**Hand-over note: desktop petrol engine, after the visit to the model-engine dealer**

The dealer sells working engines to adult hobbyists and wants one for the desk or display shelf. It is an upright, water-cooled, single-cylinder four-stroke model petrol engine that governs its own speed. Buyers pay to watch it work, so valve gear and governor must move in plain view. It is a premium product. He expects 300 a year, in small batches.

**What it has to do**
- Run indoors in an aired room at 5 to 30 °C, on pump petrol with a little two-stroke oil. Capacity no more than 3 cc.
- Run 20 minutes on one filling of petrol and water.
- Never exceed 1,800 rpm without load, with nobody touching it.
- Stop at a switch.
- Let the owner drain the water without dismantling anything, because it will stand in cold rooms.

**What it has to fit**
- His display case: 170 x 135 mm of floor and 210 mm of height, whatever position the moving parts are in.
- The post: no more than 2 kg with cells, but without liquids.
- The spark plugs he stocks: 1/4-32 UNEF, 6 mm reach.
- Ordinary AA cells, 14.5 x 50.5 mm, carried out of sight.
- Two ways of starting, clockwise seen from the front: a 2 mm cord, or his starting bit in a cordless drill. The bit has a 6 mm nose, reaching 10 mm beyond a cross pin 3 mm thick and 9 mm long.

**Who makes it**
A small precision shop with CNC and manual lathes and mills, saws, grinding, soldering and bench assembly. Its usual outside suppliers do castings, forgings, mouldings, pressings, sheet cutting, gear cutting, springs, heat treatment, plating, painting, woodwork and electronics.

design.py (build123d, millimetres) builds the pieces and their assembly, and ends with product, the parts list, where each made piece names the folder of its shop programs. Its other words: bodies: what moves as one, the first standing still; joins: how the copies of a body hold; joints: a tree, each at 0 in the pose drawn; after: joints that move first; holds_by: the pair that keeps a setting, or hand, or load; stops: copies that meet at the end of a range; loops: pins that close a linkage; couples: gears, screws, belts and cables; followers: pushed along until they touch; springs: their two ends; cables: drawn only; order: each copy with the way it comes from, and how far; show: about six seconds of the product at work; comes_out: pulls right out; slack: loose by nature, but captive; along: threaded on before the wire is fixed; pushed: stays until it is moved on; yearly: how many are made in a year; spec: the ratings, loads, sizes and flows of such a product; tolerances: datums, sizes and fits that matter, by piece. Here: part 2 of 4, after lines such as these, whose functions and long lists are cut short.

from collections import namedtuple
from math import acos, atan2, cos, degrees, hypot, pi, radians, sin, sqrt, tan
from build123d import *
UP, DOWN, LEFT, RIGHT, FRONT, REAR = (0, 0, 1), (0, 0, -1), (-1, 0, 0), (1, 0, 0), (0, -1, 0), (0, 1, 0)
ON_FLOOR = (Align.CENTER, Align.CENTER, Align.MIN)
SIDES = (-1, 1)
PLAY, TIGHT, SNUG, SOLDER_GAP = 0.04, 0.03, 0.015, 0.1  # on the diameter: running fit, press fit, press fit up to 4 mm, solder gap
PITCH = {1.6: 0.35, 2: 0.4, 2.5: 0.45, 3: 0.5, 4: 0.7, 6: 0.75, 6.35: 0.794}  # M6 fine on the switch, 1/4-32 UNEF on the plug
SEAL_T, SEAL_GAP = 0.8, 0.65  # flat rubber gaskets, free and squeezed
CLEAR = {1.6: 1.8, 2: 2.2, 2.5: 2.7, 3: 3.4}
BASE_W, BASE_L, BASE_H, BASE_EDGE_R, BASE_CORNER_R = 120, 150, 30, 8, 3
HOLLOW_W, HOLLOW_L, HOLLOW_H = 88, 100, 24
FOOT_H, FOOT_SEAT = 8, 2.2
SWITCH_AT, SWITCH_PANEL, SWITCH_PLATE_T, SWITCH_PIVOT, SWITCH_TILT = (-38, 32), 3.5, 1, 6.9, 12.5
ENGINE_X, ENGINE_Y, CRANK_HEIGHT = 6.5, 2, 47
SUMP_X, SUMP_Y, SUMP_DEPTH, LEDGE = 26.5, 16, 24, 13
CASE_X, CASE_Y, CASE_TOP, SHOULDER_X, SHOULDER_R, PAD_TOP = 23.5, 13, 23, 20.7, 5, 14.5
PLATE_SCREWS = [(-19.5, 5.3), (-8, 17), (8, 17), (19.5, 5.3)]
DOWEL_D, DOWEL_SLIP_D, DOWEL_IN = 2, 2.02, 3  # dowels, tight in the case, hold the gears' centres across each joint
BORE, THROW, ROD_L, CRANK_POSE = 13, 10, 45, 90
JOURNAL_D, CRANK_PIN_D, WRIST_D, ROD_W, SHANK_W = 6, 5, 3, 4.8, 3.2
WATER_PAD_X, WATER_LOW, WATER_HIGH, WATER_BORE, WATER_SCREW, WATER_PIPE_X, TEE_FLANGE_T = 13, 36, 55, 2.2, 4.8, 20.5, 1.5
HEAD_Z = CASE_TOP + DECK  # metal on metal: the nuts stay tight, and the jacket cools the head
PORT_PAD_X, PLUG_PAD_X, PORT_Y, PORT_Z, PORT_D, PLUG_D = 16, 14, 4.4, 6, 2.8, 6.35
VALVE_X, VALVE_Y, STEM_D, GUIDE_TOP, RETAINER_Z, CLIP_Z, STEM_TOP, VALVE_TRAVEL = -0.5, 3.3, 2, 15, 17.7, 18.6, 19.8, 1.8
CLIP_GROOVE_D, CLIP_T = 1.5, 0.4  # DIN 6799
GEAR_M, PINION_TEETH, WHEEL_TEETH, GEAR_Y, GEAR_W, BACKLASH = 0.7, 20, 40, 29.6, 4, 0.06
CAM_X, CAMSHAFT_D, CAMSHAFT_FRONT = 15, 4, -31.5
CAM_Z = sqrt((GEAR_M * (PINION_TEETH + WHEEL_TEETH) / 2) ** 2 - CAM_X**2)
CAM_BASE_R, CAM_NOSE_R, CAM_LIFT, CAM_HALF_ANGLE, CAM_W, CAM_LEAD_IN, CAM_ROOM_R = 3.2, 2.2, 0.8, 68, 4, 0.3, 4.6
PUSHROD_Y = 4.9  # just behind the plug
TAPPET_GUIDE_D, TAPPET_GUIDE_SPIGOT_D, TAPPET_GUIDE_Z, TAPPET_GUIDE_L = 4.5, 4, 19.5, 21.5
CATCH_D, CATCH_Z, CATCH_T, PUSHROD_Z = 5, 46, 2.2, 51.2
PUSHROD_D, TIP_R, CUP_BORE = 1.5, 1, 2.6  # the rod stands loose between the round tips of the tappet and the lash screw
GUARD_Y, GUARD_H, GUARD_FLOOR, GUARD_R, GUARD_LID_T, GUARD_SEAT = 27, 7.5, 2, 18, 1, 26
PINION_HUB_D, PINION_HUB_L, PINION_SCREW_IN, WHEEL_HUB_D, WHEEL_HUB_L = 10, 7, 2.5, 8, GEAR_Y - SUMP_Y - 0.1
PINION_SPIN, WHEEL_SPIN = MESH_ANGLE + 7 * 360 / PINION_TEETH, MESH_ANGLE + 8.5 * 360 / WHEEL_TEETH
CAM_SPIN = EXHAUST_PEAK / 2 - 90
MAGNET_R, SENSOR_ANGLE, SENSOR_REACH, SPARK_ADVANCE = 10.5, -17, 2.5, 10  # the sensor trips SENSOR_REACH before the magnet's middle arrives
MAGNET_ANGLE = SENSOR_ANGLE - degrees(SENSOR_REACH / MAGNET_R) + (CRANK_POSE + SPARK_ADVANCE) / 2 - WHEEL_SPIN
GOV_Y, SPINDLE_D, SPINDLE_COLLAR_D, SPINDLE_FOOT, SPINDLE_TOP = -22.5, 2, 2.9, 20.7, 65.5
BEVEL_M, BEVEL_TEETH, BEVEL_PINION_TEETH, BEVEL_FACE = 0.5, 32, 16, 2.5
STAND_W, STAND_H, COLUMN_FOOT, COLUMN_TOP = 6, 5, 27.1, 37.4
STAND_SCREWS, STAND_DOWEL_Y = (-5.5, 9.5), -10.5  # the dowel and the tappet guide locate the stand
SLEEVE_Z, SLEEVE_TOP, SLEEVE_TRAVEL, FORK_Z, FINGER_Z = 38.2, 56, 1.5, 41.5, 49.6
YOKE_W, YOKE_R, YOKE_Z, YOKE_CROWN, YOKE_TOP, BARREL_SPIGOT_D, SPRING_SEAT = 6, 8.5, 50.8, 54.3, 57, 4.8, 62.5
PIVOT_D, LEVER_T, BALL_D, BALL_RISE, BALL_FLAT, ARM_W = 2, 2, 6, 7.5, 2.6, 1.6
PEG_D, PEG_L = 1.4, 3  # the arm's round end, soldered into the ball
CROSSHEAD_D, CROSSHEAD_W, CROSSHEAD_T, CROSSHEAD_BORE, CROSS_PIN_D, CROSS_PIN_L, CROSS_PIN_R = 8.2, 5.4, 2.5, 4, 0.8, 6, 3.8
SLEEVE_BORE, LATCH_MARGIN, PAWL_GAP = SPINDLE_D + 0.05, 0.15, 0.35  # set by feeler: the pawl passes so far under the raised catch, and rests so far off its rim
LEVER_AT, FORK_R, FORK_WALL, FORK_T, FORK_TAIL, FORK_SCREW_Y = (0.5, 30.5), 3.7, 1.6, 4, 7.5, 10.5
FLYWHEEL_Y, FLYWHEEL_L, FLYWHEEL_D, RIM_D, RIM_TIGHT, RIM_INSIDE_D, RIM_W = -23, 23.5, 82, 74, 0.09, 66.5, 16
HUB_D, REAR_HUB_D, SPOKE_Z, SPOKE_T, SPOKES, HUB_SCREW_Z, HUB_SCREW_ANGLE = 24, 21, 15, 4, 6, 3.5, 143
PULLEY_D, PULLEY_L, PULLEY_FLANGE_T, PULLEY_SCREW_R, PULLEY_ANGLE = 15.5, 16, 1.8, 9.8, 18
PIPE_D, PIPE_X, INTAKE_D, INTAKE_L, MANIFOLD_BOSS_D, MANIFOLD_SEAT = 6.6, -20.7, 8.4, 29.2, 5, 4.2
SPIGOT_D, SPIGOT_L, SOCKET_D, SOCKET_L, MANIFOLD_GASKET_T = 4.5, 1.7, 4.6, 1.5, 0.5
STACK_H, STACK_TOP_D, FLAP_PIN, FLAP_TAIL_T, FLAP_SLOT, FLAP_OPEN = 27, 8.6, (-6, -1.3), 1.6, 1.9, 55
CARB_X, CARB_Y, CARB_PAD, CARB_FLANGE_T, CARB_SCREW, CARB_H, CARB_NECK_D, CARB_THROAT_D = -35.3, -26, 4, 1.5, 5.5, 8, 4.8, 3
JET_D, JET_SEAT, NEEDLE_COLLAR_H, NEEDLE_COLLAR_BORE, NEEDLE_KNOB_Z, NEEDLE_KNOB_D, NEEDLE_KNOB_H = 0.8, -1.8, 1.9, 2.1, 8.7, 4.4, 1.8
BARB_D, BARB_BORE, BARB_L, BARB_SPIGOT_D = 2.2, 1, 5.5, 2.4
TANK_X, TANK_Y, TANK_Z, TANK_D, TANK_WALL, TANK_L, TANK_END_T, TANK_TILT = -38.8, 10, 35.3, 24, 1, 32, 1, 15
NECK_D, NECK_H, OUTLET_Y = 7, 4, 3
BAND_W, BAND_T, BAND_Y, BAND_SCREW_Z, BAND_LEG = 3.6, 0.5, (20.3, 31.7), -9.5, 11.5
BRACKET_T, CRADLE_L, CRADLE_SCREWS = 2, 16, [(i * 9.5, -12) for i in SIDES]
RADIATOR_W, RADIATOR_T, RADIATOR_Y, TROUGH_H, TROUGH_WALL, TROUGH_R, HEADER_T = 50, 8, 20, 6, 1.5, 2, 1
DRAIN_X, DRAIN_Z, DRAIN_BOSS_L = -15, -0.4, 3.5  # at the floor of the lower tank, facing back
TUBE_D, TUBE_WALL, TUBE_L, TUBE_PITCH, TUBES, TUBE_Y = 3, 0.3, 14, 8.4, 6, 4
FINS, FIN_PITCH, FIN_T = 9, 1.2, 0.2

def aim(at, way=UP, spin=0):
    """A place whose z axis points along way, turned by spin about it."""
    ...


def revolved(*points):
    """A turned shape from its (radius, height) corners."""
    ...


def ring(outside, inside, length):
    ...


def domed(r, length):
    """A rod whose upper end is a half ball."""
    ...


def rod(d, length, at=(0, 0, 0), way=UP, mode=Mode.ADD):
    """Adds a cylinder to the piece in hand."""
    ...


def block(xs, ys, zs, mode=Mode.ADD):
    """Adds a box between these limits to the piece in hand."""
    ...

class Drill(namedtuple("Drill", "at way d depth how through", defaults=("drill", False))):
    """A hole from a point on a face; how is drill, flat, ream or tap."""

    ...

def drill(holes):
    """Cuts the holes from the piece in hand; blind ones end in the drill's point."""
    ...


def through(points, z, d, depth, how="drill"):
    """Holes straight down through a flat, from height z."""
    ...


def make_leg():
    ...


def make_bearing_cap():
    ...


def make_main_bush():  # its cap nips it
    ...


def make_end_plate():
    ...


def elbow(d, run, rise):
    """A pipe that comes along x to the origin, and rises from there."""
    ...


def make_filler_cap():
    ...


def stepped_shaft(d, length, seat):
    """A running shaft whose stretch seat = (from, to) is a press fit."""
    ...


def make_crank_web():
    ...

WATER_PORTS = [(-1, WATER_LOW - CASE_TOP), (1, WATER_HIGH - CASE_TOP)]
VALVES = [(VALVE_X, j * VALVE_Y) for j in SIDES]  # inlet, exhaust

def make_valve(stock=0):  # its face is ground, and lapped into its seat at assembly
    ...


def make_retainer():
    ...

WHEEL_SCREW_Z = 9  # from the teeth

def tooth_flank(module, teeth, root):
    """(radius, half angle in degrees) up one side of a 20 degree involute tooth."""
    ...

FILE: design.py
def spur_gear(teeth, hub_d, hub_l, bore, holes):
    flank = tooth_flank(GEAR_M, teeth, 1.25)
    with BuildPart() as gear:
        with BuildSketch():
            with BuildLine():
                for k in range(teeth):
                    at = 360 * k / teeth
                    rising, falling = ([polar(r, at + side * a) for r, a in flank] for side in SIDES)
                    Spline(rising)
                    RadiusArc(rising[-1], falling[-1], -flank[-1][0])
                    Spline(falling)
                    RadiusArc(falling[0], polar(flank[0][0], at + 360 / teeth - flank[0][1]), -flank[0][0])
            make_face()
        extrude(amount=-GEAR_W)
        rod(hub_d, hub_l)
        drill([*through([(0, 0)], hub_l, bore, hub_l + GEAR_W), *holes])
    return gear.part


PINION = (PINION_TEETH, PINION_HUB_D, PINION_HUB_L, JOURNAL_D)

WHEEL = (WHEEL_TEETH, WHEEL_HUB_D, WHEEL_HUB_L, CAMSHAFT_D)
PINION_HOLES = [Drill((PINION_HUB_D / 2, 0, PINION_HUB_L - PINION_SCREW_IN), LEFT, 2, 2.5, "tap", True)]
WHEEL_HOLES = [Drill((WHEEL_HUB_D / 2, 0, WHEEL_SCREW_Z), LEFT, 2, 2.5, "tap", True), Drill((*polar(MAGNET_R, MAGNET_ANGLE), 0), DOWN, 3.1, 2)]


def make_timing_pinion():
    return spur_gear(*PINION, PINION_HOLES)


def make_timing_wheel():
    return spur_gear(*WHEEL, WHEEL_HOLES)


GUARD_LUGS = [*[(CAM_X + x, CAM_Z + z) for x, z in (polar(GUARD_R + 1.2, angle) for angle in (-32, 24, 130))], polar(11.8, 225)]
GUARD_POSTS = PLATE_SCREWS[2:]
GUARD_HOLES = [
    *[Drill((x, z, -GUARD_H), UP, CLEAR[2], GUARD_H, through=True) for x, z in GUARD_LUGS],
    *[Drill((x, z, -GUARD_FLOOR), UP, 4.2, GUARD_FLOOR + GUARD_Y - GUARD_SEAT, "flat") for x, z in GUARD_POSTS],
    *[Drill((x, z, GUARD_Y - GUARD_SEAT), UP, CLEAR[2], GUARD_SEAT - SUMP_Y, through=True) for x, z in GUARD_POSTS],
]


def guard_outline():
    with BuildSketch() as outline:
        Circle(10.6)
        with Locations((CAM_X, CAM_Z)):
            Circle(GUARD_R)
        with Locations(GUARD_LUGS):
            Circle(2.6)
        fillet(outline.vertices(), 1.7)
    return outline.sketch


def make_gear_guard():
    with BuildPart() as guard:
        extrude(guard_outline(), -GUARD_H)
        for (x, z), (teeth, hub_d, *_) in (((0, 0), PINION), ((CAM_X, CAM_Z), WHEEL)):
            rod(GEAR_M * (teeth + 2) + 1.6, GUARD_H, (x, z, -GUARD_FLOOR), DOWN, Mode.SUBTRACT)
            rod(hub_d + 0.8, GUARD_H, (x, z, 0), DOWN, Mode.SUBTRACT)
        for x, z in GUARD_POSTS:
            rod(5.8, GUARD_Y - SUMP_Y, (x, z, 0))
        drill(GUARD_HOLES)
    return guard.part


def make_guard_lid():
    with BuildPart() as lid:
        extrude(guard_outline(), GUARD_LID_T)
        drill(through(GUARD_LUGS, GUARD_LID_T, CLEAR[2], GUARD_LID_T))
    return lid.part


# ---------------------------------------------------------------- governor

STAND_HOLES = [
    *through([(0, y) for y in STAND_SCREWS], STAND_H, CLEAR[2], STAND_H),
    *through([(0, STAND_DOWEL_Y)], STAND_H, DOWEL_SLIP_D, STAND_H, "ream"),
    *through([(0, PUSHROD_Y)], STAND_H, TAPPET_GUIDE_D, STAND_H, "ream"),
    *through([(0, GOV_Y)], COLUMN_TOP - CASE_TOP, SPINDLE_D, COLUMN_TOP - COLUMN_FOOT, "ream"),
    Drill((STAND_W / 2, LEVER_AT[0], LEVER_AT[1] - CASE_TOP), LEFT, PIVOT_D, STAND_W, "ream", True),
]


def make_governor_stand():
    """Carries the spindle and the latch lever."""
    half, foot, (lever_y, lever_z) = STAND_W / 2, COLUMN_FOOT - CASE_TOP, LEVER_AT
    with BuildPart() as stand:
        block((-half, half), (-SUMP_Y - 1, CASE_Y), (0, STAND_H))
        block((-half, half), (GOV_Y, 2 - SUMP_Y), (foot, foot + 4))
        rod(STAND_W, COLUMN_TOP - COLUMN_FOOT, (0, GOV_Y, foot))
        for i in SIDES:
            block((i * (LEVER_T / 2 + 0.1), i * half), (lever_y - 2.2, lever_y + 1.9), (STAND_H, lever_z - CASE_TOP + 2.2))
        drill(STAND_HOLES)
    return stand.part


SPINDLE_L, SPINDLE_COLLAR = SPINDLE_TOP - SPINDLE_FOOT, (COLUMN_TOP + 0.05 - SPINDLE_FOOT, SLEEVE_Z - SPINDLE_FOOT)


def make_spindle():
    """Hardened and ground; its collar rides on the column and stops the sleeve."""
    low, high = SPINDLE_COLLAR
    with BuildPart() as spindle:
        add(stepped_shaft(SPINDLE_D, SPINDLE_L, (SPRING_SEAT - SPINDLE_FOOT, SPINDLE_L)))
        rod(SPINDLE_COLLAR_D, high - low, (0, 0, low))
    return spindle.part


def make_sleeve():
    """Its groove takes the fork's pins; its shoulder stops against the barrel."""
    fork, neck = FORK_Z - SLEEVE_Z, 1.8
    steps = [(neck, fork - 1.9), (3.3, fork - 1), (neck, fork + 1.2), (3.3, fork + 2.1), (2.3, FINGER_Z - CROSSHEAD_T / 2 - SLEEVE_Z),
             ((CROSSHEAD_BORE - SOLDER_GAP) / 2, YOKE_CROWN - SLEEVE_TRAVEL - SLEEVE_Z), (1.6, SLEEVE_TOP - SLEEVE_Z)]  # radius, and the height up to which it holds
    heights = [0, *(z for _, z in steps)]
    return revolved((SLEEVE_BORE / 2, 0), *[(r, z) for (r, top), low in zip(steps, heights) for z in (low, top)], (SLEEVE_BORE / 2, heights[-1]))


CROSSHEAD_HOLES = [
    *through([(0, 0)], CROSSHEAD_T / 2, CROSSHEAD_BORE, CROSSHEAD_T),
    *[Drill((i * CROSS_PIN_R, -CROSSHEAD_W / 2, 0), REAR, CROSS_PIN_D + 0.05, CROSSHEAD_W, through=True) for i in SIDES],
]


def make_crosshead():
    with BuildPart() as crosshead:
        with BuildSketch():
            Circle(CROSSHEAD_D / 2)
            RectangleRounded(2 * (CROSS_PIN_R + 1.5 * CROSS_PIN_D), CROSSHEAD_W, 0.5)  # flat cheeks start the drill square and leave metal all round the pins
            with Locations([(i * (CROSSHEAD_BORE / 2 + 2.45), 0) for i in SIDES]):
                Rectangle(4, LEVER_T + 0.3, mode=Mode.SUBTRACT)
        extrude(amount=CROSSHEAD_T / 2, both=True)
        drill(CROSSHEAD_HOLES)
    return crosshead.part


BARREL_HOLES = [Drill((0, 0, 0), UP, 3.4, SPRING_SEAT - YOKE_CROWN, "flat"), Drill((0, 0, SPRING_SEAT - YOKE_CROWN), UP, SPINDLE_D, SPINDLE_TOP - SPRING_SEAT, "ream")]


def make_barrel():
    spigot, seat, top = (BARREL_SPIGOT_D - SOLDER_GAP) / 2, YOKE_TOP - YOKE_CROWN, 12.4
    with BuildPart() as barrel:
        with BuildSketch(Plane.XZ):
            with BuildLine():
                Polyline((0, top + 4.2), (0, 0), (spigot, 0), (spigot, seat), (YOKE_W / 2, seat), (YOKE_W / 2, top - 0.4), (YOKE_W / 2 - 0.4, top), (1.6, top))
                cove = JernArc((1.6, top), LEFT, 0.6, -138)
                TangentArc(cove @ 1, (0, top + 4.2), tangent=cove % 1)  # the ball on top
            make_face()
        revolve(axis=Axis.Z)
        drill(BARREL_HOLES)
    return barrel.part


YOKE_SLOT, YOKE_SAW_D, YOKE_SAW_X = LEVER_T + 0.2, 16, 12.5
YOKE_HOLES = [*[Drill((i * YOKE_R, -YOKE_W / 2, 0), REAR, PIVOT_D, YOKE_W, "ream", True) for i in SIDES], *through([(0, 0)], YOKE_TOP - YOKE_Z, BARREL_SPIGOT_D, 3.5)]


def make_yoke():
    top, crown = YOKE_TOP - YOKE_Z, YOKE_CROWN - YOKE_Z
    with BuildPart() as yoke:
        with BuildSketch(Plane.XZ):
            with BuildLine():
                Polyline((-YOKE_R + 1.8, 0), (-YOKE_R - 1.1, 1.6), (-3.2, top), (3.2, top), (YOKE_R + 1.1, 1.6), (YOKE_R - 1.8, 0))
                ThreePointArc((YOKE_R - 1.8, 0), (0, crown), (-YOKE_R + 1.8, 0))
            make_face()
            with Locations((-YOKE_R, 0), (YOKE_R, 0)):
                Circle(2)
        extrude(amount=YOKE_W / 2, both=True)
        for i in SIDES:
            rod(YOKE_SAW_D, YOKE_SLOT, (i * YOKE_SAW_X, -YOKE_SLOT / 2, 0), REAR, Mode.SUBTRACT)
        drill(YOKE_HOLES)
    return yoke.part


LEVER_HOLES = through([(0, 0)], LEVER_T / 2, PIVOT_D, LEVER_T, "ream")


FINGER = Vector(CROSS_PIN_R - YOKE_R, FINGER_Z - YOKE_Z)
FINGER_EYE = FINGER - FINGER.normalized() * 0.08  # a wide eye: the pin rises straight while the finger swings
ARM_HOLES = LEVER_HOLES + through([(FINGER_EYE.X, FINGER_EYE.Y)], LEVER_T / 2, CROSS_PIN_D + 0.3, LEVER_T)
ARM_SHOULDER = BALL_RISE - BALL_FLAT


def governor_arm_blank(height=ARM_SHOULDER + PEG_L):
    with BuildPart() as arm:
        with BuildSketch():
            Circle(2)
            Rectangle(ARM_W, height, align=(Align.CENTER, Align.MIN))
            Rectangle(FINGER_EYE.length, 1.4, rotation=degrees(atan2(FINGER.Y, FINGER.X)), align=(Align.MIN, Align.CENTER))
            with Locations(FINGER_EYE):
                Circle(1.05)
        extrude(amount=LEVER_T / 2, both=True)
    return arm.part

def make_governor_arm():
    """The ball sits on its shoulder, and solder is drawn in round its peg."""
    with BuildPart() as arm:
        add(governor_arm_blank(ARM_SHOULDER))
        rod(PEG_D, PEG_L, (0, ARM_SHOULDER, 0), REAR)
        drill(ARM_HOLES)
    return arm.part


BALL_HOLES = [Drill((0, 0, -BALL_FLAT), UP, PEG_D + SOLDER_GAP, PEG_L + 0.2)]


def make_ball():
    with BuildPart() as ball:
        Sphere(BALL_D / 2)
        split(bisect_by=Plane.XY.offset(-BALL_FLAT))
        drill(BALL_HOLES)
    return ball.part


def make_pivot_pin():
    r, groove, clip = (PIVOT_D - PLAY) / 2, CLIP_GROOVE_D / 2, YOKE_W + 0.1
    return revolved((0, -0.7), (1.7, -0.7), (1.7, 0), (r, 0), (r, clip), (groove, clip), (groove, clip + CLIP_T + 0.05), (r, clip + CLIP_T + 0.05), (r, clip + 1), (r - 0.2, clip + 1.2), (0, clip + 1.2))


LEVER_TIP = Vector(GOV_Y + FORK_SCREW_Y - LEVER_AT[0], FORK_Z - LEVER_AT[1])
LATCH_HOLES = LEVER_HOLES + through([(LEVER_TIP.X, LEVER_TIP.Y)], LEVER_T / 2, 1.6, LEVER_T, "tap")


def make_latch_lever():
    """Over speed, the sleeve lifts its arm, and its pawl swings under the raised tappet's catch and holds the exhaust open."""
    edge, pawl = PUSHROD_Y - CATCH_D / 2 - PAWL_GAP - LEVER_AT[0], CATCH_Z + CAM_LIFT - LATCH_MARGIN - LEVER_AT[1]
    crotch, side = (-1.5, 3.2), (1, 1.1)
    with BuildPart() as lever:
        with BuildSketch() as outline:
            Polygon((0.6, 0), (edge, pawl), (edge - 1.8, pawl), crotch, LEVER_TIP + side, LEVER_TIP - side, -Vector(side), align=None)
            fillet([v for v in outline.vertices() if abs(v.Y - crotch[1]) < 0.01], 1.7)
            with Locations((0, 0), LEVER_TIP):
                Circle(2)
        extrude(amount=LEVER_T / 2, both=True)
        drill(LATCH_HOLES)
    return lever.part


FORK_TAIL_X = LEVER_T / 2 + 2
FORK_PIN_HOLES = [Drill((i * (FORK_R + FORK_WALL), 0, 0), (-i, 0, 0), PIVOT_D, FORK_WALL + 0.2, "ream", True) for i in SIDES]
FORK_HOLES = [*FORK_PIN_HOLES, Drill((FORK_TAIL_X, FORK_SCREW_Y, 0), LEFT, CLEAR[1.6], FORK_TAIL_X - LEVER_T / 2, through=True)]


def make_fork():
    out = FORK_R + FORK_WALL
    with BuildPart() as fork:
        with BuildSketch():
            with Locations((0, -out)):
                SlotCenterToCenter(2 * out, 2 * out, rotation=90)
            Rectangle(2 * FORK_TAIL_X, FORK_TAIL, align=(Align.CENTER, Align.MIN))
            with Locations((LEVER_T / 2, 0)):  # one screw clamps this tongue to the lever, at the angle that sets the pawl's gap
                Rectangle(FORK_TAIL_X - LEVER_T / 2, FORK_SCREW_Y + 2, align=Align.MIN)
            with Locations((0, -out)):
                SlotCenterToCenter(2 * out, 2 * FORK_R, rotation=90, mode=Mode.SUBTRACT)
            split(bisect_by=Plane.ZX.offset(-2))
        extrude(amount=FORK_T / 2, both=True)
        drill(FORK_HOLES)
    return fork.part


def make_fork_pin():  # knurled under its head
    r, length = (PIVOT_D + SNUG) / 2, FORK_R + FORK_WALL - 2.2
    return revolved((0, -0.7), (1.7, -0.7), (1.7, 0), (r, 0), (r, length - 0.2), (r - 0.2, length), (0, length))

# ---------------------------------------------------------------- flywheel and pulley

PULLEY_SCREWS = [polar(PULLEY_SCREW_R, PULLEY_ANGLE + 120 * k) for k in range(3)]
HUB_SCREW_WAY = (*polar(1, HUB_SCREW_ANGLE), 0)
FLYWHEEL_HOLES = [
    *[Drill((x, y, FLYWHEEL_L), DOWN, 1.6, 3.9, "tap") for x, y in PULLEY_SCREWS],
    Drill((*polar(REAR_HUB_D / 2, HUB_SCREW_ANGLE), HUB_SCREW_Z), (*polar(-1, HUB_SCREW_ANGLE), 0), 4, REAR_HUB_D / 2 - 2.2, "tap", True),
]


def flywheel_blank(stock=0):
    """The flywheel's round shape, before its windows."""
    rim, inside, front, back, web = (RIM_D + RIM_TIGHT) / 2 + stock, RIM_INSIDE_D / 2, FLYWHEEL_L + stock, FLYWHEEL_L - RIM_W - stock, SPOKE_Z + SPOKE_T
    with BuildPart() as wheel:
        with BuildSketch(Plane.XZ) as half:
            Polygon((0, -stock), (REAR_HUB_D / 2, -stock), (REAR_HUB_D / 2, SPOKE_Z), (inside, SPOKE_Z), (inside, back), (rim, back), (rim, front),
                    (inside, front), (inside, web), (HUB_D / 2, web), (HUB_D / 2, front), (0, front), align=None)
            fillet(half.vertices().filter_by_position(Axis.Y, SPOKE_Z, web), 1.2)
        revolve(axis=Axis.Z)
    return wheel.part


def flywheel_casting(stock=0):
    with BuildSketch() as window:
        with BuildLine():
            ThreePointArc(polar(14.8, 48), polar(22, 41.5), polar(30, 32))
            RadiusArc(polar(30, 32), polar(30, 72), -30)
            ThreePointArc(polar(30, 72), polar(22, 83), polar(14.8, 85))
            RadiusArc(polar(14.8, 85), polar(14.8, 48), 14.8)
        make_face()
        fillet(window.vertices(), 2)
    with BuildPart() as wheel:
        add(flywheel_blank(stock))
        with BuildSketch(), PolarLocations(0, SPOKES):
            add(window.sketch)
        extrude(amount=FLYWHEEL_L, mode=Mode.SUBTRACT)
        faces = wheel.faces().filter_by(Plane.XY).filter_by_position(Axis.Z, SPOKE_Z - 0.1, SPOKE_Z + SPOKE_T + 0.1)
        fillet([edge for face in faces for wire in face.inner_wires() if len(wire.edges()) > 2 for edge in wire.edges()], 1)
    return wheel.part


def make_flywheel():
    with BuildPart() as wheel:
        add(flywheel_casting())
        drill([*through([(0, 0)], FLYWHEEL_L, JOURNAL_D, FLYWHEEL_L), *FLYWHEEL_HOLES])
    return wheel.part


def make_flywheel_ring():
    with BuildPart() as tyre:
        add(ring(FLYWHEEL_D, RIM_D, RIM_W))
        chamfer(tyre.edges().filter_by(GeomType.CIRCLE), 0.3)
    return tyre.part


PULLEY_BORE, NOTCH_DEPTH, PULLEY_GROOVE_D, PULLEY_GROOVES = 6.6, 4, 2, [4, 6.7, 9.4, 12.1]
PULLEY_HOLES = [Drill((x, y, 0), UP, CLEAR[1.6], PULLEY_FLANGE_T, through=True) for x, y in PULLEY_SCREWS]


def pulley_blank():
    r, flange = PULLEY_D / 2, PULLEY_SCREW_R + 2.2
    with BuildPart() as pulley:
        with BuildSketch(Plane.XZ):
            Polygon((PULLEY_BORE / 2, 0), (flange, 0), (flange, PULLEY_FLANGE_T), (r, PULLEY_FLANGE_T), (r, PULLEY_L - 0.3), (r - 0.3, PULLEY_L), (PULLEY_BORE / 2, PULLEY_L), align=None)
            with Locations([(r, z) for z in PULLEY_GROOVES]):
                Circle(PULLEY_GROOVE_D / 2, mode=Mode.SUBTRACT)
        revolve(axis=Axis.Z)
    return pulley.part


def make_starter_pulley():
    corners = [polar(r, PULLEY_ANGLE + 60 * k) for k, r in enumerate([PULLEY_SCREW_R + 3, PULLEY_D / 2 + 0.7] * 3)]
    with BuildPart() as pulley:
        add(pulley_blank())
        with BuildSketch() as flange:
            Polygon(*corners, align=None)
            fillet(flange.vertices(), 2)
        extrude(amount=PULLEY_L, mode=Mode.INTERSECT)
        with BuildSketch(Plane.XY.offset(PULLEY_L)):  # notches for the starting bit's cross pin
            SlotOverall(11.6, 3.2, rotation=50)
        extrude(amount=-NOTCH_DEPTH, mode=Mode.SUBTRACT)
        drill(PULLEY_HOLES)
    return pulley.part


# ---------------------------------------------------------------- manifold and carburettor

PIPE_RUN, INTAKE_BORE = -PIPE_X - PORT_PAD_X - MANIFOLD_GASKET_T, 3.4
PORTS = [(j * PORT_Y, 0) for j in SIDES]  # inlet, exhaust
MANIFOLD_HOLES = [
    *[Drill((PIPE_RUN + SPIGOT_L, y, z), LEFT, PORT_D, PIPE_RUN + SPIGOT_L) for y, z in PORTS],
    Drill((-MANIFOLD_SEAT, 0, 0), RIGHT, CLEAR[2], MANIFOLD_SEAT + PIPE_RUN, through=True),
    Drill((0, PORT_Y, STACK_H), DOWN, 4, STACK_H),
    Drill((0, PORT_Y + STACK_TOP_D / 2, STACK_H - 5.5), FRONT, 3.5, STACK_TOP_D / 2 - 0.8, through=True),  # the engine breathes here past the shut cap while the exhaust is latched
    Drill((2.2, PORT_Y + FLAP_PIN[0], STACK_H + FLAP_PIN[1]), LEFT, 1.05, 4.4, through=True),
    Drill((0, -PORT_Y - INTAKE_L, 0), REAR, INTAKE_BORE, INTAKE_L),
    Drill((-CARB_PAD, CARB_Y, 0), RIGHT, CARB_THROAT_D, CARB_PAD - 0.8, through=True),
    *[Drill((-CARB_PAD, CARB_Y + j * CARB_SCREW, 0), RIGHT, 1.6, CARB_PAD - 1.4, "tap", True) for j in SIDES],
]


def exhaust_stack(run):
    r, (pin_y, pin_z) = STACK_TOP_D / 2, FLAP_PIN
    with BuildPart() as stack:
        add(elbow(PIPE_D, run, STACK_H))
        add(Pos(0, 0, STACK_H) * revolved((0, -8.5), (r - 0.8, -8.5), (r, -7.7), (r, -3.2), (r + 0.3, -3), (r + 0.3, -2), (r, -1.8), (r, 0), (0, 0)))
        for i in SIDES:
            with BuildSketch(Plane.YZ.offset(i * FLAP_SLOT / 2)), Locations((0, STACK_H)):
                with Locations((pin_y, pin_z)):
                    Circle(1.3)
                Polygon((-3, 0), (pin_y, 0), (pin_y - 1.2, pin_z - 0.5), (pin_y, -5), (-3, -5), align=None)
            extrude(amount=1.2 * i)
    return stack.part


def intake_pipe(run):
    with BuildPart() as pipe:
        add(elbow(PIPE_D, run, INTAKE_L))
        add(revolved((0, 12), (PIPE_D / 2 - 0.2, 12), (INTAKE_D / 2, 14), (INTAKE_D / 2, INTAKE_L), (0, INTAKE_L)))
        block((-CARB_PAD, 0), (-2.6, 2.6), (-CARB_Y - PORT_Y - CARB_SCREW - 1.8, INTAKE_L))
        block((-CARB_PAD - 1, -CARB_PAD), (-3, 3), (0, INTAKE_L), Mode.SUBTRACT)
    return pipe.part


def manifold_casting(stock=0):
    """Stack and intake in one piece: one screw draws its milled face hard against the head, and two spigots keep it from turning."""
    run = PIPE_RUN + stock
    with BuildPart() as manifold:
        rod(MANIFOLD_BOSS_D, MANIFOLD_SEAT + run, (-MANIFOLD_SEAT, 0, 0), RIGHT)
        add(Pos(0, PORT_Y, 0) * exhaust_stack(run))
        add(aim((0, -PORT_Y, 0), FRONT) * intake_pipe(run))
        for y, z in PORTS:
            rod(SPIGOT_D + 2 * stock, SPIGOT_L - stock, (run, y, z), RIGHT)
    return manifold.part


def make_manifold():
    with BuildPart() as manifold:
        add(manifold_casting())
        drill(MANIFOLD_HOLES)
    return manifold.part


def make_manifold_gasket():  # soft copper bears the screw's full load and the exhaust's heat
    with BuildPart() as gasket:
        with BuildSketch():
            Circle(MANIFOLD_BOSS_D / 2)
            with Locations(PORTS):
                Circle(PIPE_D / 2)
                Circle(SPIGOT_D / 2 + 0.1, mode=Mode.SUBTRACT)
            Circle(CLEAR[2] / 2, mode=Mode.SUBTRACT)
        extrude(amount=MANIFOLD_GASKET_T)
    return gasket.part


FLAP_RIB, FLAP_RIB_H = (-6.4, 1.4), 1.8  # long enough to take the gate
FLAP_HOLES = [Drill((FLAP_TAIL_T / 2, *FLAP_PIN), LEFT, 1.05, FLAP_TAIL_T, through=True)]


def rain_cap_casting():
    """Its tail meets the stack before the cap can tip over centre."""
    (pin_y, pin_z), tail = FLAP_PIN, 3.3
    heel = Vector(FLAP_PIN) + polar(tail, -degrees(acos((-pin_y - STACK_TOP_D / 2) / tail)) - FLAP_OPEN)
    with BuildPart() as flap:
        rod(STACK_TOP_D + 0.2, 1)
        with BuildSketch(Plane.YZ):
            Polygon((2, 0.5), (FLAP_RIB[1], FLAP_RIB_H), (FLAP_RIB[0], FLAP_RIB_H), (pin_y - 2.9, -2), heel, FLAP_PIN, (pin_y + 1, pin_z), (pin_y + 1, 0.5), align=None)
            with Locations(FLAP_PIN):
                Circle(1.25)
        extrude(amount=FLAP_TAIL_T / 2, both=True)
    return flap.part


def make_rain_cap():
    with BuildPart() as flap:
        add(rain_cap_casting())
        drill(FLAP_HOLES)
    return flap.part


def make_intake_plug():
    with BuildPart() as plug:
        rod(INTAKE_D - 0.4, 1.2)
        fillet(plug.edges().group_by(Axis.Z)[-1], 0.9)
        rod(INTAKE_BORE - SOLDER_GAP, 1, way=DOWN)
    return plug.part


CARB_BARREL_D, CARB_BEVEL, CARB_SHOULDER, CARB_END, CARB_NOSE = 7.2, 0.4, 5, -5.5, PIPE_X - CARB_PAD - SEAL_GAP - CARB_X
CARB_HOLES = [
    Drill((CARB_NOSE, 0, 0), LEFT, CARB_THROAT_D, CARB_NOSE - CARB_END, through=True),
    Drill((0, 0, CARB_H / 2), DOWN, 2, CARB_H / 2 - 1, "tap", True),
    Drill((0, 0, CARB_H / 2), DOWN, 1.4, CARB_H / 2 - JET_SEAT, "flat"),  # the needle's seat
    Drill((0, 0, -CARB_H / 2), UP, BARB_SPIGOT_D + SOLDER_GAP, TANK_WALL),
    Drill((0, 0, -CARB_H / 2), UP, JET_D, CARB_H / 2 + JET_SEAT, through=True),
]


def make_carburettor():
    with BuildPart() as body:
        rod(CARB_BARREL_D, CARB_SHOULDER - CARB_END, (CARB_END, 0, 0), RIGHT)
        chamfer(body.edges().filter_by(GeomType.CIRCLE), CARB_BEVEL)
        Box(6, 7.6, CARB_H)
        rod(CARB_NECK_D, CARB_NOSE, way=RIGHT)
        drill(CARB_HOLES)
    return body.part


CARB_FLANGE_HOLES = through([(j * CARB_SCREW, 0) for j in SIDES], CARB_FLANGE_T, CLEAR[1.6], CARB_FLANGE_T) + through([(0, 0)], CARB_FLANGE_T, CARB_NECK_D + SOLDER_GAP, CARB_FLANGE_T)


def make_carburettor_flange():
    with BuildPart() as flange:
        with BuildSketch():
            RectangleRounded(2 * CARB_SCREW + 3.6, 7, 1.5)
        extrude(amount=CARB_FLANGE_T)
        drill(CARB_FLANGE_HOLES)
    return flange.part


def flange_gasket(screw, width, bore):
    """For a flange with two M1.6 screws, this far to each side of its bore."""
    with BuildPart() as gasket:
        with BuildSketch():
            SlotOverall(2 * screw + 4, width)
        extrude(amount=SEAL_T)
        drill(through([(j * screw, 0) for j in SIDES], SEAL_T, CLEAR[1.6], SEAL_T) + through([(0, 0)], SEAL_T, bore, SEAL_T))
    return gasket.part


def make_carburettor_gasket():
    return flange_gasket(CARB_SCREW, 5.2, CARB_THROAT_D)


NEEDLE_OPEN, NEEDLE_TAPER, NEEDLE_THREAD = 120, 6, (1.4, 6.5)  # degrees open, where it gives about 14 of air to 1 of fuel; half the point's angle


def make_needle():
    seat, knob, start = JET_SEAT + PITCH[2] * NEEDLE_OPEN / 360, NEEDLE_KNOB_Z, NEEDLE_THREAD[0]
    tip, shank = ((JET_D / 2 + more, seat + more / tan(radians(NEEDLE_TAPER))) for more in (-0.1, 0.2))
    return revolved((0, tip[1]), tip, shank, (shank[0], start), (0.7, start), (1, start + 0.3), (1, knob),
                    (NEEDLE_KNOB_D / 2, knob), (NEEDLE_KNOB_D / 2, knob + NEEDLE_KNOB_H), (0, knob + NEEDLE_KNOB_H))


def make_needle_collar():
    return ring(3.2, NEEDLE_COLLAR_BORE, NEEDLE_COLLAR_H)


def make_barb():  # for 2 mm fuel tube
    r, bore, spigot = BARB_D / 2, BARB_BORE / 2, BARB_SPIGOT_D / 2
    return revolved((bore, -TANK_WALL), (spigot, -TANK_WALL), (spigot, 0), (1.6, 0), (1.6, 0.6), (r, 0.6), (r, 3.5), (r + 0.15, 3.5), (r - 0.2, BARB_L), (bore, BARB_L))


# ---------------------------------------------------------------- tank

NECK_SPIGOT_D = 5.4
TANK_HOLES = [
    Drill((0, TANK_D / 2, -TANK_L / 2), FRONT, NECK_SPIGOT_D + SOLDER_GAP, 2 * TANK_WALL, through=True),
    Drill((0, -TANK_D / 2, -OUTLET_Y), REAR, BARB_SPIGOT_D + SOLDER_GAP, 2 * TANK_WALL, through=True),
]


def make_tank():
    with BuildPart() as tank:
        add(Pos(0, 0, -TANK_L) * ring(TANK_D, TANK_D - 2 * TANK_WALL, TANK_L))
        drill(TANK_HOLES)
    return tank.part


def make_tank_end():
    spigot, r = (TANK_D - SOLDER_GAP) / 2 - TANK_WALL, TANK_D / 2
    return revolved((0, -1.2), (spigot, -1.2), (spigot, 0), (r, 0), (r, TANK_END_T - 0.6), (r - 0.6, TANK_END_T), (0, TANK_END_T))


NECK_HOLES = through([(0, 0)], NECK_H, 4, NECK_H + TANK_WALL, "tap")


def make_tank_neck():
    with BuildPart() as neck:
        rod(NECK_D, NECK_H)
        rod(NECK_SPIGOT_D, TANK_WALL, way=DOWN)
        drill(NECK_HOLES)
    return neck.part


def make_tank_band():
    with BuildPart() as band:
        with BuildSketch():
            for d, mode in ((TANK_D + 2 * BAND_T, Mode.ADD), (TANK_D, Mode.SUBTRACT)):
                with Locations((0, -TANK_D)):
                    SlotCenterToCenter(2 * TANK_D, d, rotation=90, mode=mode)
            split(bisect_by=Plane.ZX.offset(-BAND_LEG))
        extrude(amount=BAND_W / 2, both=True)
        drill([Drill((-TANK_D, BAND_SCREW_Z, 0), RIGHT, CLEAR[1.6], 2 * TANK_D, through=True)])
    return band.part


CRADLE_Y = SUMP_Y + BRACKET_T
CRADLE_HOLES = [
    *[Drill((x, z, 0), DOWN, 1.6, 3.6, "tap") for x, z in CRADLE_SCREWS],
    *[Drill((i * TANK_D / 2, BAND_SCREW_Z, CRADLE_Y - y), (-i, 0, 0), 1.6, 3.1, "tap") for i in SIDES for y in BAND_Y],
]


def make_cradle():
    with BuildPart() as cradle:
        with BuildSketch():
            with Locations((0, -10)):
                Rectangle(TANK_D, 9)
            Circle(TANK_D / 2, mode=Mode.SUBTRACT)
        extrude(amount=-CRADLE_L)
        drill(CRADLE_HOLES)
    return cradle.part


CRADLE_BOLTS = [(TANK_X + x, TANK_Z + z) for x, z in CRADLE_SCREWS]
BRACKET_HOLES = through(CRADLE_BOLTS, BRACKET_T, CLEAR[1.6], BRACKET_T) + through(PLATE_SCREWS[:2], BRACKET_T, CLEAR[2], BRACKET_T)


def make_tank_bracket():
    left, right = TANK_X - TANK_D / 2, TANK_X + TANK_D / 2
    with BuildPart() as bracket:
        with BuildSketch() as outline:
            Polygon((left, 28), (left, 22.5), (-29.5, 1), (-17, 1), (-4.5, 14.5), (-4.5, 20.5), (-10, 20.5), (-22.5, 9.5), (-28.5, 20.5), (right, 22), (right, 28), align=None)
            fillet(outline.vertices().filter_by_position(Axis.Y, 0, 27), 1)
            with Locations((TANK_X, TANK_Z)):
                Circle(TANK_D / 2 + 0.3, mode=Mode.SUBTRACT)
            with Locations((-31.2, 12)):
                SlotCenterToCenter(7, 4.6, rotation=123, mode=Mode.SUBTRACT)
        extrude(amount=BRACKET_T)
        drill(BRACKET_HOLES)
    return bracket.part


# ---------------------------------------------------------------- radiator

TEE_X, TEE_FRONT, TEE_REAR, TEE_BORE = WATER_PIPE_X - WATER_PAD_X - SEAL_GAP, -4, 7.5, 2.2
TEE_HOLES = [
    Drill((0, 0, 0), RIGHT, WATER_BORE, TEE_X),
    *[Drill((0, 0, j * WATER_SCREW), RIGHT, CLEAR[1.6], TEE_FLANGE_T, through=True) for j in SIDES],
    Drill((TEE_X, TEE_REAR, 0), FRONT, TUBE_D + SOLDER_GAP, TEE_REAR - TUBE_Y),
    Drill((TEE_X, TEE_REAR, 0), FRONT, TEE_BORE, TEE_REAR - TEE_FRONT, through=True),
]


def water_tee_casting():
    with BuildPart() as tee:
        with BuildSketch(Plane.YZ):
            SlotCenterToCenter(2 * WATER_SCREW, 4.2, rotation=90)
        extrude(amount=TEE_FLANGE_T)
        rod(3.6, TEE_X, way=RIGHT)
        rod(4.4, TEE_REAR - TEE_FRONT, (TEE_X, TEE_FRONT, 0), REAR)
    return tee.part


def make_water_tee():
    with BuildPart() as tee:
        add(water_tee_casting())
        drill(TEE_HOLES)
    return tee.part

def make_tee_plug():
    with BuildPart() as plug:
        rod(TEE_BORE - SOLDER_GAP, 2, way=DOWN)
        rod(3.6, 0.5)
        add(domed(0.9, 1.5))
    return plug.part


def make_tee_gasket():
    return flange_gasket(WATER_SCREW, 4.2, WATER_BORE)


TUBE_PLACES = [(TUBE_PITCH * (k - (TUBES - 1) / 2), 0) for k in range(TUBES)]
TROUGH_FLOOR = -(TROUGH_H + HEADER_T) / 2
PIPE_SOCKET = Drill((-WATER_PIPE_X, -RADIATOR_T / 2, 0), REAR, TUBE_D + SOLDER_GAP, TROUGH_WALL, through=True)
FILLER_SOCKET = Drill((0, 0, TROUGH_FLOOR), UP, NECK_SPIGOT_D + SOLDER_GAP, TROUGH_WALL + 0.2)
DRAIN_HOLE = Drill((DRAIN_X, RADIATOR_T / 2 + DRAIN_BOSS_L, DRAIN_Z), FRONT, 3, DRAIN_BOSS_L + TROUGH_WALL, "tap", True)


def trough():
    """A radiator tank, open side up."""
    with BuildPart() as tank:
        with BuildSketch(Plane.XY.offset(TROUGH_FLOOR)):
            RectangleRounded(RADIATOR_W, RADIATOR_T, 1)
        extrude(amount=TROUGH_H)
        with BuildSketch(Plane.XZ), Locations((0, TROUGH_FLOOR + TROUGH_H)):
            RectangleRounded(RADIATOR_W, 2 * TROUGH_H, TROUGH_R)
        extrude(amount=RADIATOR_T, both=True, mode=Mode.INTERSECT)
        with BuildSketch(Plane.XY.offset(TROUGH_FLOOR + TROUGH_WALL)):
            RectangleRounded(RADIATOR_W - 2 * TROUGH_WALL, RADIATOR_T - 2 * TROUGH_WALL, 2.1)
        extrude(amount=TROUGH_H, mode=Mode.SUBTRACT)
        drill([PIPE_SOCKET])
    return tank.part


def make_radiator_tank():
    """The upper tank. Its neck stands outside, so it fills to the roof, over the return pipe, and the cap vents its highest point."""
    with BuildPart() as tank:
        add(trough())
        drill([FILLER_SOCKET])
    return tank.part


def make_lower_radiator_tank():
    with BuildPart() as tank:
        add(trough())
        block((DRAIN_X - 3.5, DRAIN_X + 3.5), (RADIATOR_T / 2, DRAIN_HOLE.at[1]), (TROUGH_FLOOR, TROUGH_FLOOR + TROUGH_H))
        fillet([e for e in tank.edges().filter_by(Axis.Z) if abs(e.center().X - DRAIN_X) < 4 and abs(e.center().Y - RADIATOR_T / 2) < 0.1], 2.1)
        drill([DRAIN_HOLE])
    return tank.part


HEADER_HOLES = through(TUBE_PLACES, HEADER_T, TUBE_D + SOLDER_GAP, HEADER_T)


def make_header_plate():
    with BuildPart() as plate:
        with BuildSketch():
            RectangleRounded(RADIATOR_W, RADIATOR_T, 1)
        extrude(amount=HEADER_T)
        drill(HEADER_HOLES)
    return plate.part


def make_water_tube():
    return ring(TUBE_D, TUBE_D - 2 * TUBE_WALL, TUBE_L)


FIN_W, FIN_D = RADIATOR_W - 1, RADIATOR_T - 1


def make_fins():  # a stack of single stamped fins, drawn as one piece
    with BuildPart() as fins:
        with Locations([(0, 0, k * FIN_PITCH) for k in range(FINS)]):
            Box(FIN_W, FIN_D, FIN_T, align=ON_FLOOR)
        for x, y in TUBE_PLACES:  # each fin's collars reach the next one
            rod(TUBE_D + 2 * FIN_T, (FINS - 1) * FIN_PITCH, (x, y, 0))
            rod(TUBE_D, FINS * FIN_PITCH, (x, y, 0), mode=Mode.SUBTRACT)
    return fins.part


# ---------------------------------------------------------------- bought parts

def hexagon(across, z0, z1, mode=Mode.ADD):
    """Adds a hexagon to the piece in hand."""
    with BuildSketch(Plane.XY.offset(z0)) as shape:
        RegularPolygon(across / 2, 6, major_radius=False)
    extrude(shape.sketch, z1 - z0, mode=mode)


def make_screw(d, length):  # ISO 4762
    head, key = {1.6: (3, 1.5), 2: (3.8, 1.5), 2.5: (4.5, 2), 3: (5.5, 2.5), 4: (7, 3)}[d]
    r, tip = d / 2, 0.12 * d
    with BuildPart() as screw:
        add(revolved((0, -length), (r - tip, -length), (r, tip - length), (r, 0), (head / 2, 0), (head / 2, 0.9 * d), (head / 2 - 0.07 * d, d), (0, d)))
        hexagon(key, 0.45 * d, d, Mode.SUBTRACT)
    return screw.part


def make_stud(d, length):
    r, tip = d / 2, 0.12 * d
    return revolved((0, -length), (r - tip, -length), (r, tip - length), (r, 0), (0, 0))


def make_set_screw(d, length):  # ISO 4026
    with BuildPart() as screw:
        add(make_stud(d, length))
        hexagon(0.48 * d, -0.5 * d, 0, Mode.SUBTRACT)
    return screw.part


def make_lash_screw():  # M2 x 6 with a round point
    with BuildPart() as screw:
        add(aim((0, 0, 0), DOWN) * domed(TIP_R, 6))
        hexagon(0.9, -1, 0, Mode.SUBTRACT)
    return screw.part

def make_lock_nut():  # ISO 10511 M2
    with BuildPart() as nut:
        hexagon(4, 0, 2.2)
        add(revolved((1, 0), (2, 0), (2.4, 0.33), (2.4, 1.27), (2, 1.6), (1.9, 1.6), (1.6, 2.2), (1, 2.2)), mode=Mode.INTERSECT)
    return nut.part


def make_clip():  # DIN 6799 1.5
    with BuildPart() as clip:
        add(ring(4, CLIP_GROOVE_D, CLIP_T))
        with BuildSketch():
            Polygon((0, 0.64), (0.7, 0.64), (2, 1), (2, -1), (0.7, -0.64), (0, -0.64), align=None)
        extrude(amount=CLIP_T, mode=Mode.SUBTRACT)
    return clip.part


def make_tapping_screw():  # 2.9 x 13, pan head
    return revolved((0, -13), (0.3, -13), (1.45, -10.7), (1.45, 0), (2.75, 0), (2.75, 1.4), (1.8, 2.4), (0, 2.4))


def make_dowel(d, length):
    return revolved((0, 0), (0.4 * d, 0), (d / 2, 0.1 * d), (d / 2, length - 0.1 * d), (0.4 * d, length), (0, length))


def make_foot():
    return revolved((1.65, 0), (7.5, 0), (6.4, 0.9 - FOOT_H), (5.4, -FOOT_H), (3.4, -FOOT_H), (3.4, -FOOT_SEAT), (1.65, -FOOT_SEAT))


def make_o_ring(outside):  # 1 mm cord
    with BuildPart() as seal:
        Torus(outside / 2 - 0.5, 0.5)
    return seal.part


def bevel_gear(teeth, mate, hub_d, hub_end, bore):
    """A stock bevel gear, with its cone's apex at the origin and a tapped hole in its hub."""
    cone, reach = atan2(teeth, mate), BEVEL_M * hypot(teeth, mate) / 2
    along, out, toe = Vector(sin(cone), 0, cos(cone)), Vector(cos(cone), 0, -sin(cone)), 1 - BEVEL_FACE / reach
    virtual = teeth / cos(cone)
    side = [polar(r, a) for r, a in tooth_flank(BEVEL_M, virtual, 1.4)]
    heel = [along * reach + out * (x - BEVEL_M * virtual / 2) + Vector(0, j * y, 0) for j in SIDES for x, y in side[::j]]
    tooth = Solid.make_loft([Wire.make_polygon([p * k for p in heel]) for k in (1, toe)], ruled=True)
    root, back = (along * (reach + 0.02) - out * BEVEL_M * k for k in (1.25, 2))
    with BuildPart() as gear:
        add(revolved((bore / 2, root.Z * (toe - 0.01)), (root.X * (toe - 0.01), root.Z * (toe - 0.01)), (root.X, root.Z), (back.X, back.Z), (hub_d / 2, back.Z), (hub_d / 2, hub_end), (bore / 2, hub_end)))
        with PolarLocations(0, teeth):
            add(tooth)
        drill([Drill((hub_d / 2, 0, hub_end - 2), LEFT, 2, hub_d / 2 - bore / 4, through=True)])
    return gear.part


BEVEL = (BEVEL_TEETH, BEVEL_PINION_TEETH, 9, GOV_Y - CAMSHAFT_FRONT, CAMSHAFT_D)
BEVEL_PINION = (BEVEL_PINION_TEETH, BEVEL_TEETH, 6, COLUMN_FOOT - 0.1 - CAM_Z, SPINDLE_D)
PLUG_REACH, PLUG_WASHER_T, BOOT_X, BOOT_BEND, BOOT_DROP = 6, 0.5, 7.5, 18.5, 16


def make_spark_plug():
    with BuildPart() as plug:
        hexagon(8, 3.2, 6.3)
        add(revolved((0, 3.2), (4, 3.2), (4.7, 3.6), (4.7, 5.9), (4, 6.3), (0, 6.3)), mode=Mode.INTERSECT)
        add(revolved((0, -PLUG_REACH - 1.2), (0.5, -PLUG_REACH - 1.2), (0.5, -PLUG_REACH), (PLUG_D / 2, -PLUG_REACH), (PLUG_D / 2, 0), (3.8, 0), (3.8, 2.4), (3.3, 2.7), (3.3, 6.9), (2.9, 7.3), (2.2, 7.3),
                     (2.2, 15), (1.2, 15), (1.2, 18), (0, 18)))
    return plug.part


def make_boot():
    with BuildPart() as boot:
        rod(7.2, BOOT_BEND - BOOT_X, (0, 0, BOOT_X))
        with Locations((0, 0, BOOT_BEND)):
            Sphere(3.6)
        with Locations((0, 0, BOOT_X + 1.1)):
            Torus(3.6, 1)
        add(aim((0, 0, BOOT_BEND), FRONT) * Rot(X=-5) * revolved((0, 0), (3.2, 0), (3.2, BOOT_DROP - 4), (2.6, BOOT_DROP), (0, BOOT_DROP)))
        add(revolved((0, 0), (2.15, 0), (2.15, 15), (1.15, 15), (1.15, 18), (0, 18)), mode=Mode.SUBTRACT)
    return boot.part


SENSOR_TAB_T, SENSOR_SLIDE = 1.2, 1  # its slot moves the spark 11 degrees of the crank each way


def make_hall_sensor():
    x, z = GUARD_LUGS[0]
    with BuildPart() as sensor:
        block((22.7, 29.2), (3.5, 19.3), (0, 4.5))
        fillet(sensor.edges().filter_by(Axis.Z), 0.8)
        with BuildSketch(), Locations((x, z)):
            SlotCenterToCenter(2 * SENSOR_SLIDE, 4.6, rotation=90)
            with Locations((0, -SENSOR_SLIDE)):
                Rectangle(4, 2 * SENSOR_SLIDE + 2.3, align=(Align.MAX, Align.MIN))
        extrude(amount=SENSOR_TAB_T)
        with BuildSketch(), Locations((x, z)):
            SlotCenterToCenter(2 * SENSOR_SLIDE, CLEAR[2], rotation=90)
        extrude(amount=SENSOR_TAB_T, mode=Mode.SUBTRACT)
    return sensor.part


def make_toggle_switch():  # miniature toggle with an M6 x 0.75 bush
    with BuildPart() as switch:
        Box(7.9, 13.2, 9.7, align=(Align.CENTER, Align.CENTER, Align.MAX))
        rod(6, 9)
        rod(4.4, 4.5, (0, 0, 4.5), mode=Mode.SUBTRACT)
        for y in (0, -4.7):
            block((-1, 1), (y - 0.4, y + 0.4), (-13.9, -9.7))
    return switch.part


def make_toggle_lever():
    with BuildPart() as lever:
        Sphere(2.16)
        Cone(1, 1.5, 11, align=ON_FLOOR)
        with Locations((0, 0, 11)):
            Sphere(1.51)
    return lever.part


def make_thin_nut(d, across, height):
    with BuildPart() as nut:
        hexagon(across, 0, height)
        rod(d, height, mode=Mode.SUBTRACT)
    return nut.part


TAG_T, TAG_EYE = 0.3, 10.5


def make_earth_tag():
    with BuildPart() as tag:
        with BuildSketch():
            Circle(2.75)
            SlotCenterPoint((0, TAG_EYE / 2), (0, TAG_EYE), 3)
        extrude(amount=TAG_T)
        drill(through([(0, 0)], TAG_T, 3.2, TAG_T) + through([(0, TAG_EYE)], TAG_T, 1.4, TAG_T))
    return tag.part


def make_case(width, length, height):  # the outlines of the holder with its cells, the fuse and the spark module
    with BuildPart() as case:
        with BuildSketch():
            RectangleRounded(width, length, 1.5)
        extrude(amount=height)
    return case.part


TANK = aim((TANK_X, TANK_Y, TANK_Z), FRONT, -TANK_TILT)
TANK_NECK = TANK * aim(TANK_HOLES[0].at, REAR)
TANK_BARB = TANK * aim(TANK_HOLES[1].at, FRONT)
CARB = Pos(CARB_X, CARB_Y, HEAD_Z + PORT_Z)
CARB_BARB = CARB * aim((0, 0, -CARB_H / 2), DOWN)


def make_fuel_tube():
    (a, b), (c, d) = ([(barb * Pos(0, 0, z)).position for z in (0.6, BARB_L + 0.5)] for barb in (CARB_BARB, TANK_BARB))
    with BuildPart() as tube:
        with BuildLine() as path:
            Line(a, b)
            Spline(b, (-34.4, -23.5, 44), (-35.3, -15, 25), (-39.6, -3.5, 12), (-43.8, 8, 11.5), d, tangents=(b - a, c - d))
            Line(d, c)
        with BuildSketch(Plane(a, z_dir=b - a)):
            Circle(1.6)
            Circle(1, mode=Mode.SUBTRACT)
        sweep(path=path.wire())
    return tube.part


# ---------------------------------------------------------------- places

BASE_TOP = FOOT_H + BASE_H
ENGINE = Pos(ENGINE_X, ENGINE_Y, BASE_TOP + CRANK_HEIGHT)
SWITCH = Pos(*SWITCH_AT, BASE_TOP - SWITCH_PANEL)
CEILING = FOOT_H + HOLLOW_H
CELLS_AT, MODULE_AT, MODULE_L, FUSE_AT = (10, -15, FOOT_H), (-6, 37, CEILING), 44, (-34, 8, CEILING)
PIN_Z, PIN_X = polar(THROW, CRANK_POSE)
WRIST_Z = PIN_Z + sqrt(ROD_L**2 - PIN_X**2)
BEVEL_SPIN, YOKE_SPIN = 270 - 2 * WHEEL_SPIN + 180 / BEVEL_PINION_TEETH, 26
HEAD = Pos(0, 0, HEAD_Z)
FLYWHEEL = aim((0, FLYWHEEL_Y, 0), FRONT)
PINION_PLACE, WHEEL_PLACE = aim((0, GEAR_Y, 0), FRONT, PINION_SPIN), aim((CAM_X, GEAR_Y, CAM_Z), FRONT, WHEEL_SPIN)
CAM_PLACE = aim((CAM_X, PUSHROD_Y - CAM_W / 2, CAM_Z), REAR, CAM_SPIN)
BEVEL_PLACE, BEVEL_PINION_PLACE = aim((CAM_X, GOV_Y, CAM_Z), FRONT, WHEEL_SPIN), aim((CAM_X, GOV_Y, CAM_Z), UP, BEVEL_SPIN)
GOVERNOR = aim((CAM_X, GOV_Y, 0), UP, YOKE_SPIN)
ARMS = [GOVERNOR * Rot(Z=turn) * Pos(YOKE_R, 0, YOKE_Z) for turn in (0, 180)]
PIVOTS = [*[GOVERNOR * aim((i * YOKE_R, YOKE_W / 2, YOKE_Z), FRONT) for i in (1, -1)], aim((CAM_X + STAND_W / 2, *LEVER_AT), LEFT)]
FORK = Pos(CAM_X, GOV_Y, FORK_Z)
PLUG = aim((PLUG_PAD_X + PLUG_WASHER_T, 0, HEAD_Z + PORT_Z), RIGHT)
MANIFOLD = Pos(PIPE_X, 0, HEAD_Z + PORT_Z)
STACK, CARB_FLANGE = MANIFOLD * Pos(0, PORT_Y, 0), MANIFOLD * aim((-CARB_PAD - SEAL_GAP, CARB_Y, 0), LEFT)
COVERS = [Rot(Z=turn) * aim((CASE_X, 0, 0), RIGHT) for turn in (180, 0)]
TEES = [Pos(i * (WATER_PAD_X + SEAL_GAP), 0, CASE_TOP + z) * Rot(Y=90 - 90 * i) for i, z in WATER_PORTS]
TROUGHS = [Pos(0, RADIATOR_Y, CASE_TOP + z) * Rot(Y=90 + 90 * i) for i, z in WATER_PORTS]
RADIATOR_NECK, DRAIN = TROUGHS[1] * aim(FILLER_SOCKET.at, DOWN), TROUGHS[0] * aim(DRAIN_HOLE.at, REAR)
GUARD_BACK = GUARD_Y + GUARD_H + GUARD_LID_T
VALVE_CLIPS = [HEAD * Pos(x, y, CLIP_Z) for x, y in VALVES]

if __name__ == "__main__":
    screws = {size: make_screw(*size) for size in ((1.6, 3), (1.6, 4), (1.6, 5), (2, 5), (2, 6), (2, 8), (2, 12), (2, 16), (2.5, 10), (2.5, 25), (3, 5), (3, 10))}
    leg, bearing_cap, bush, end_plate, web, filler_cap = make_leg(), make_bearing_cap(), make_main_bush(), make_end_plate(), make_crank_web(), make_filler_cap()
    valve, retainer, arm, ball, pivot_pin, fork_pin = make_valve(), make_retainer(), make_governor_arm(), make_ball(), make_pivot_pin(), make_fork_pin()
    tee, neck, header, tube, barb, band = make_water_tee(), make_tank_neck(), make_header_plate(), make_water_tube(), make_barb(), make_tank_band()
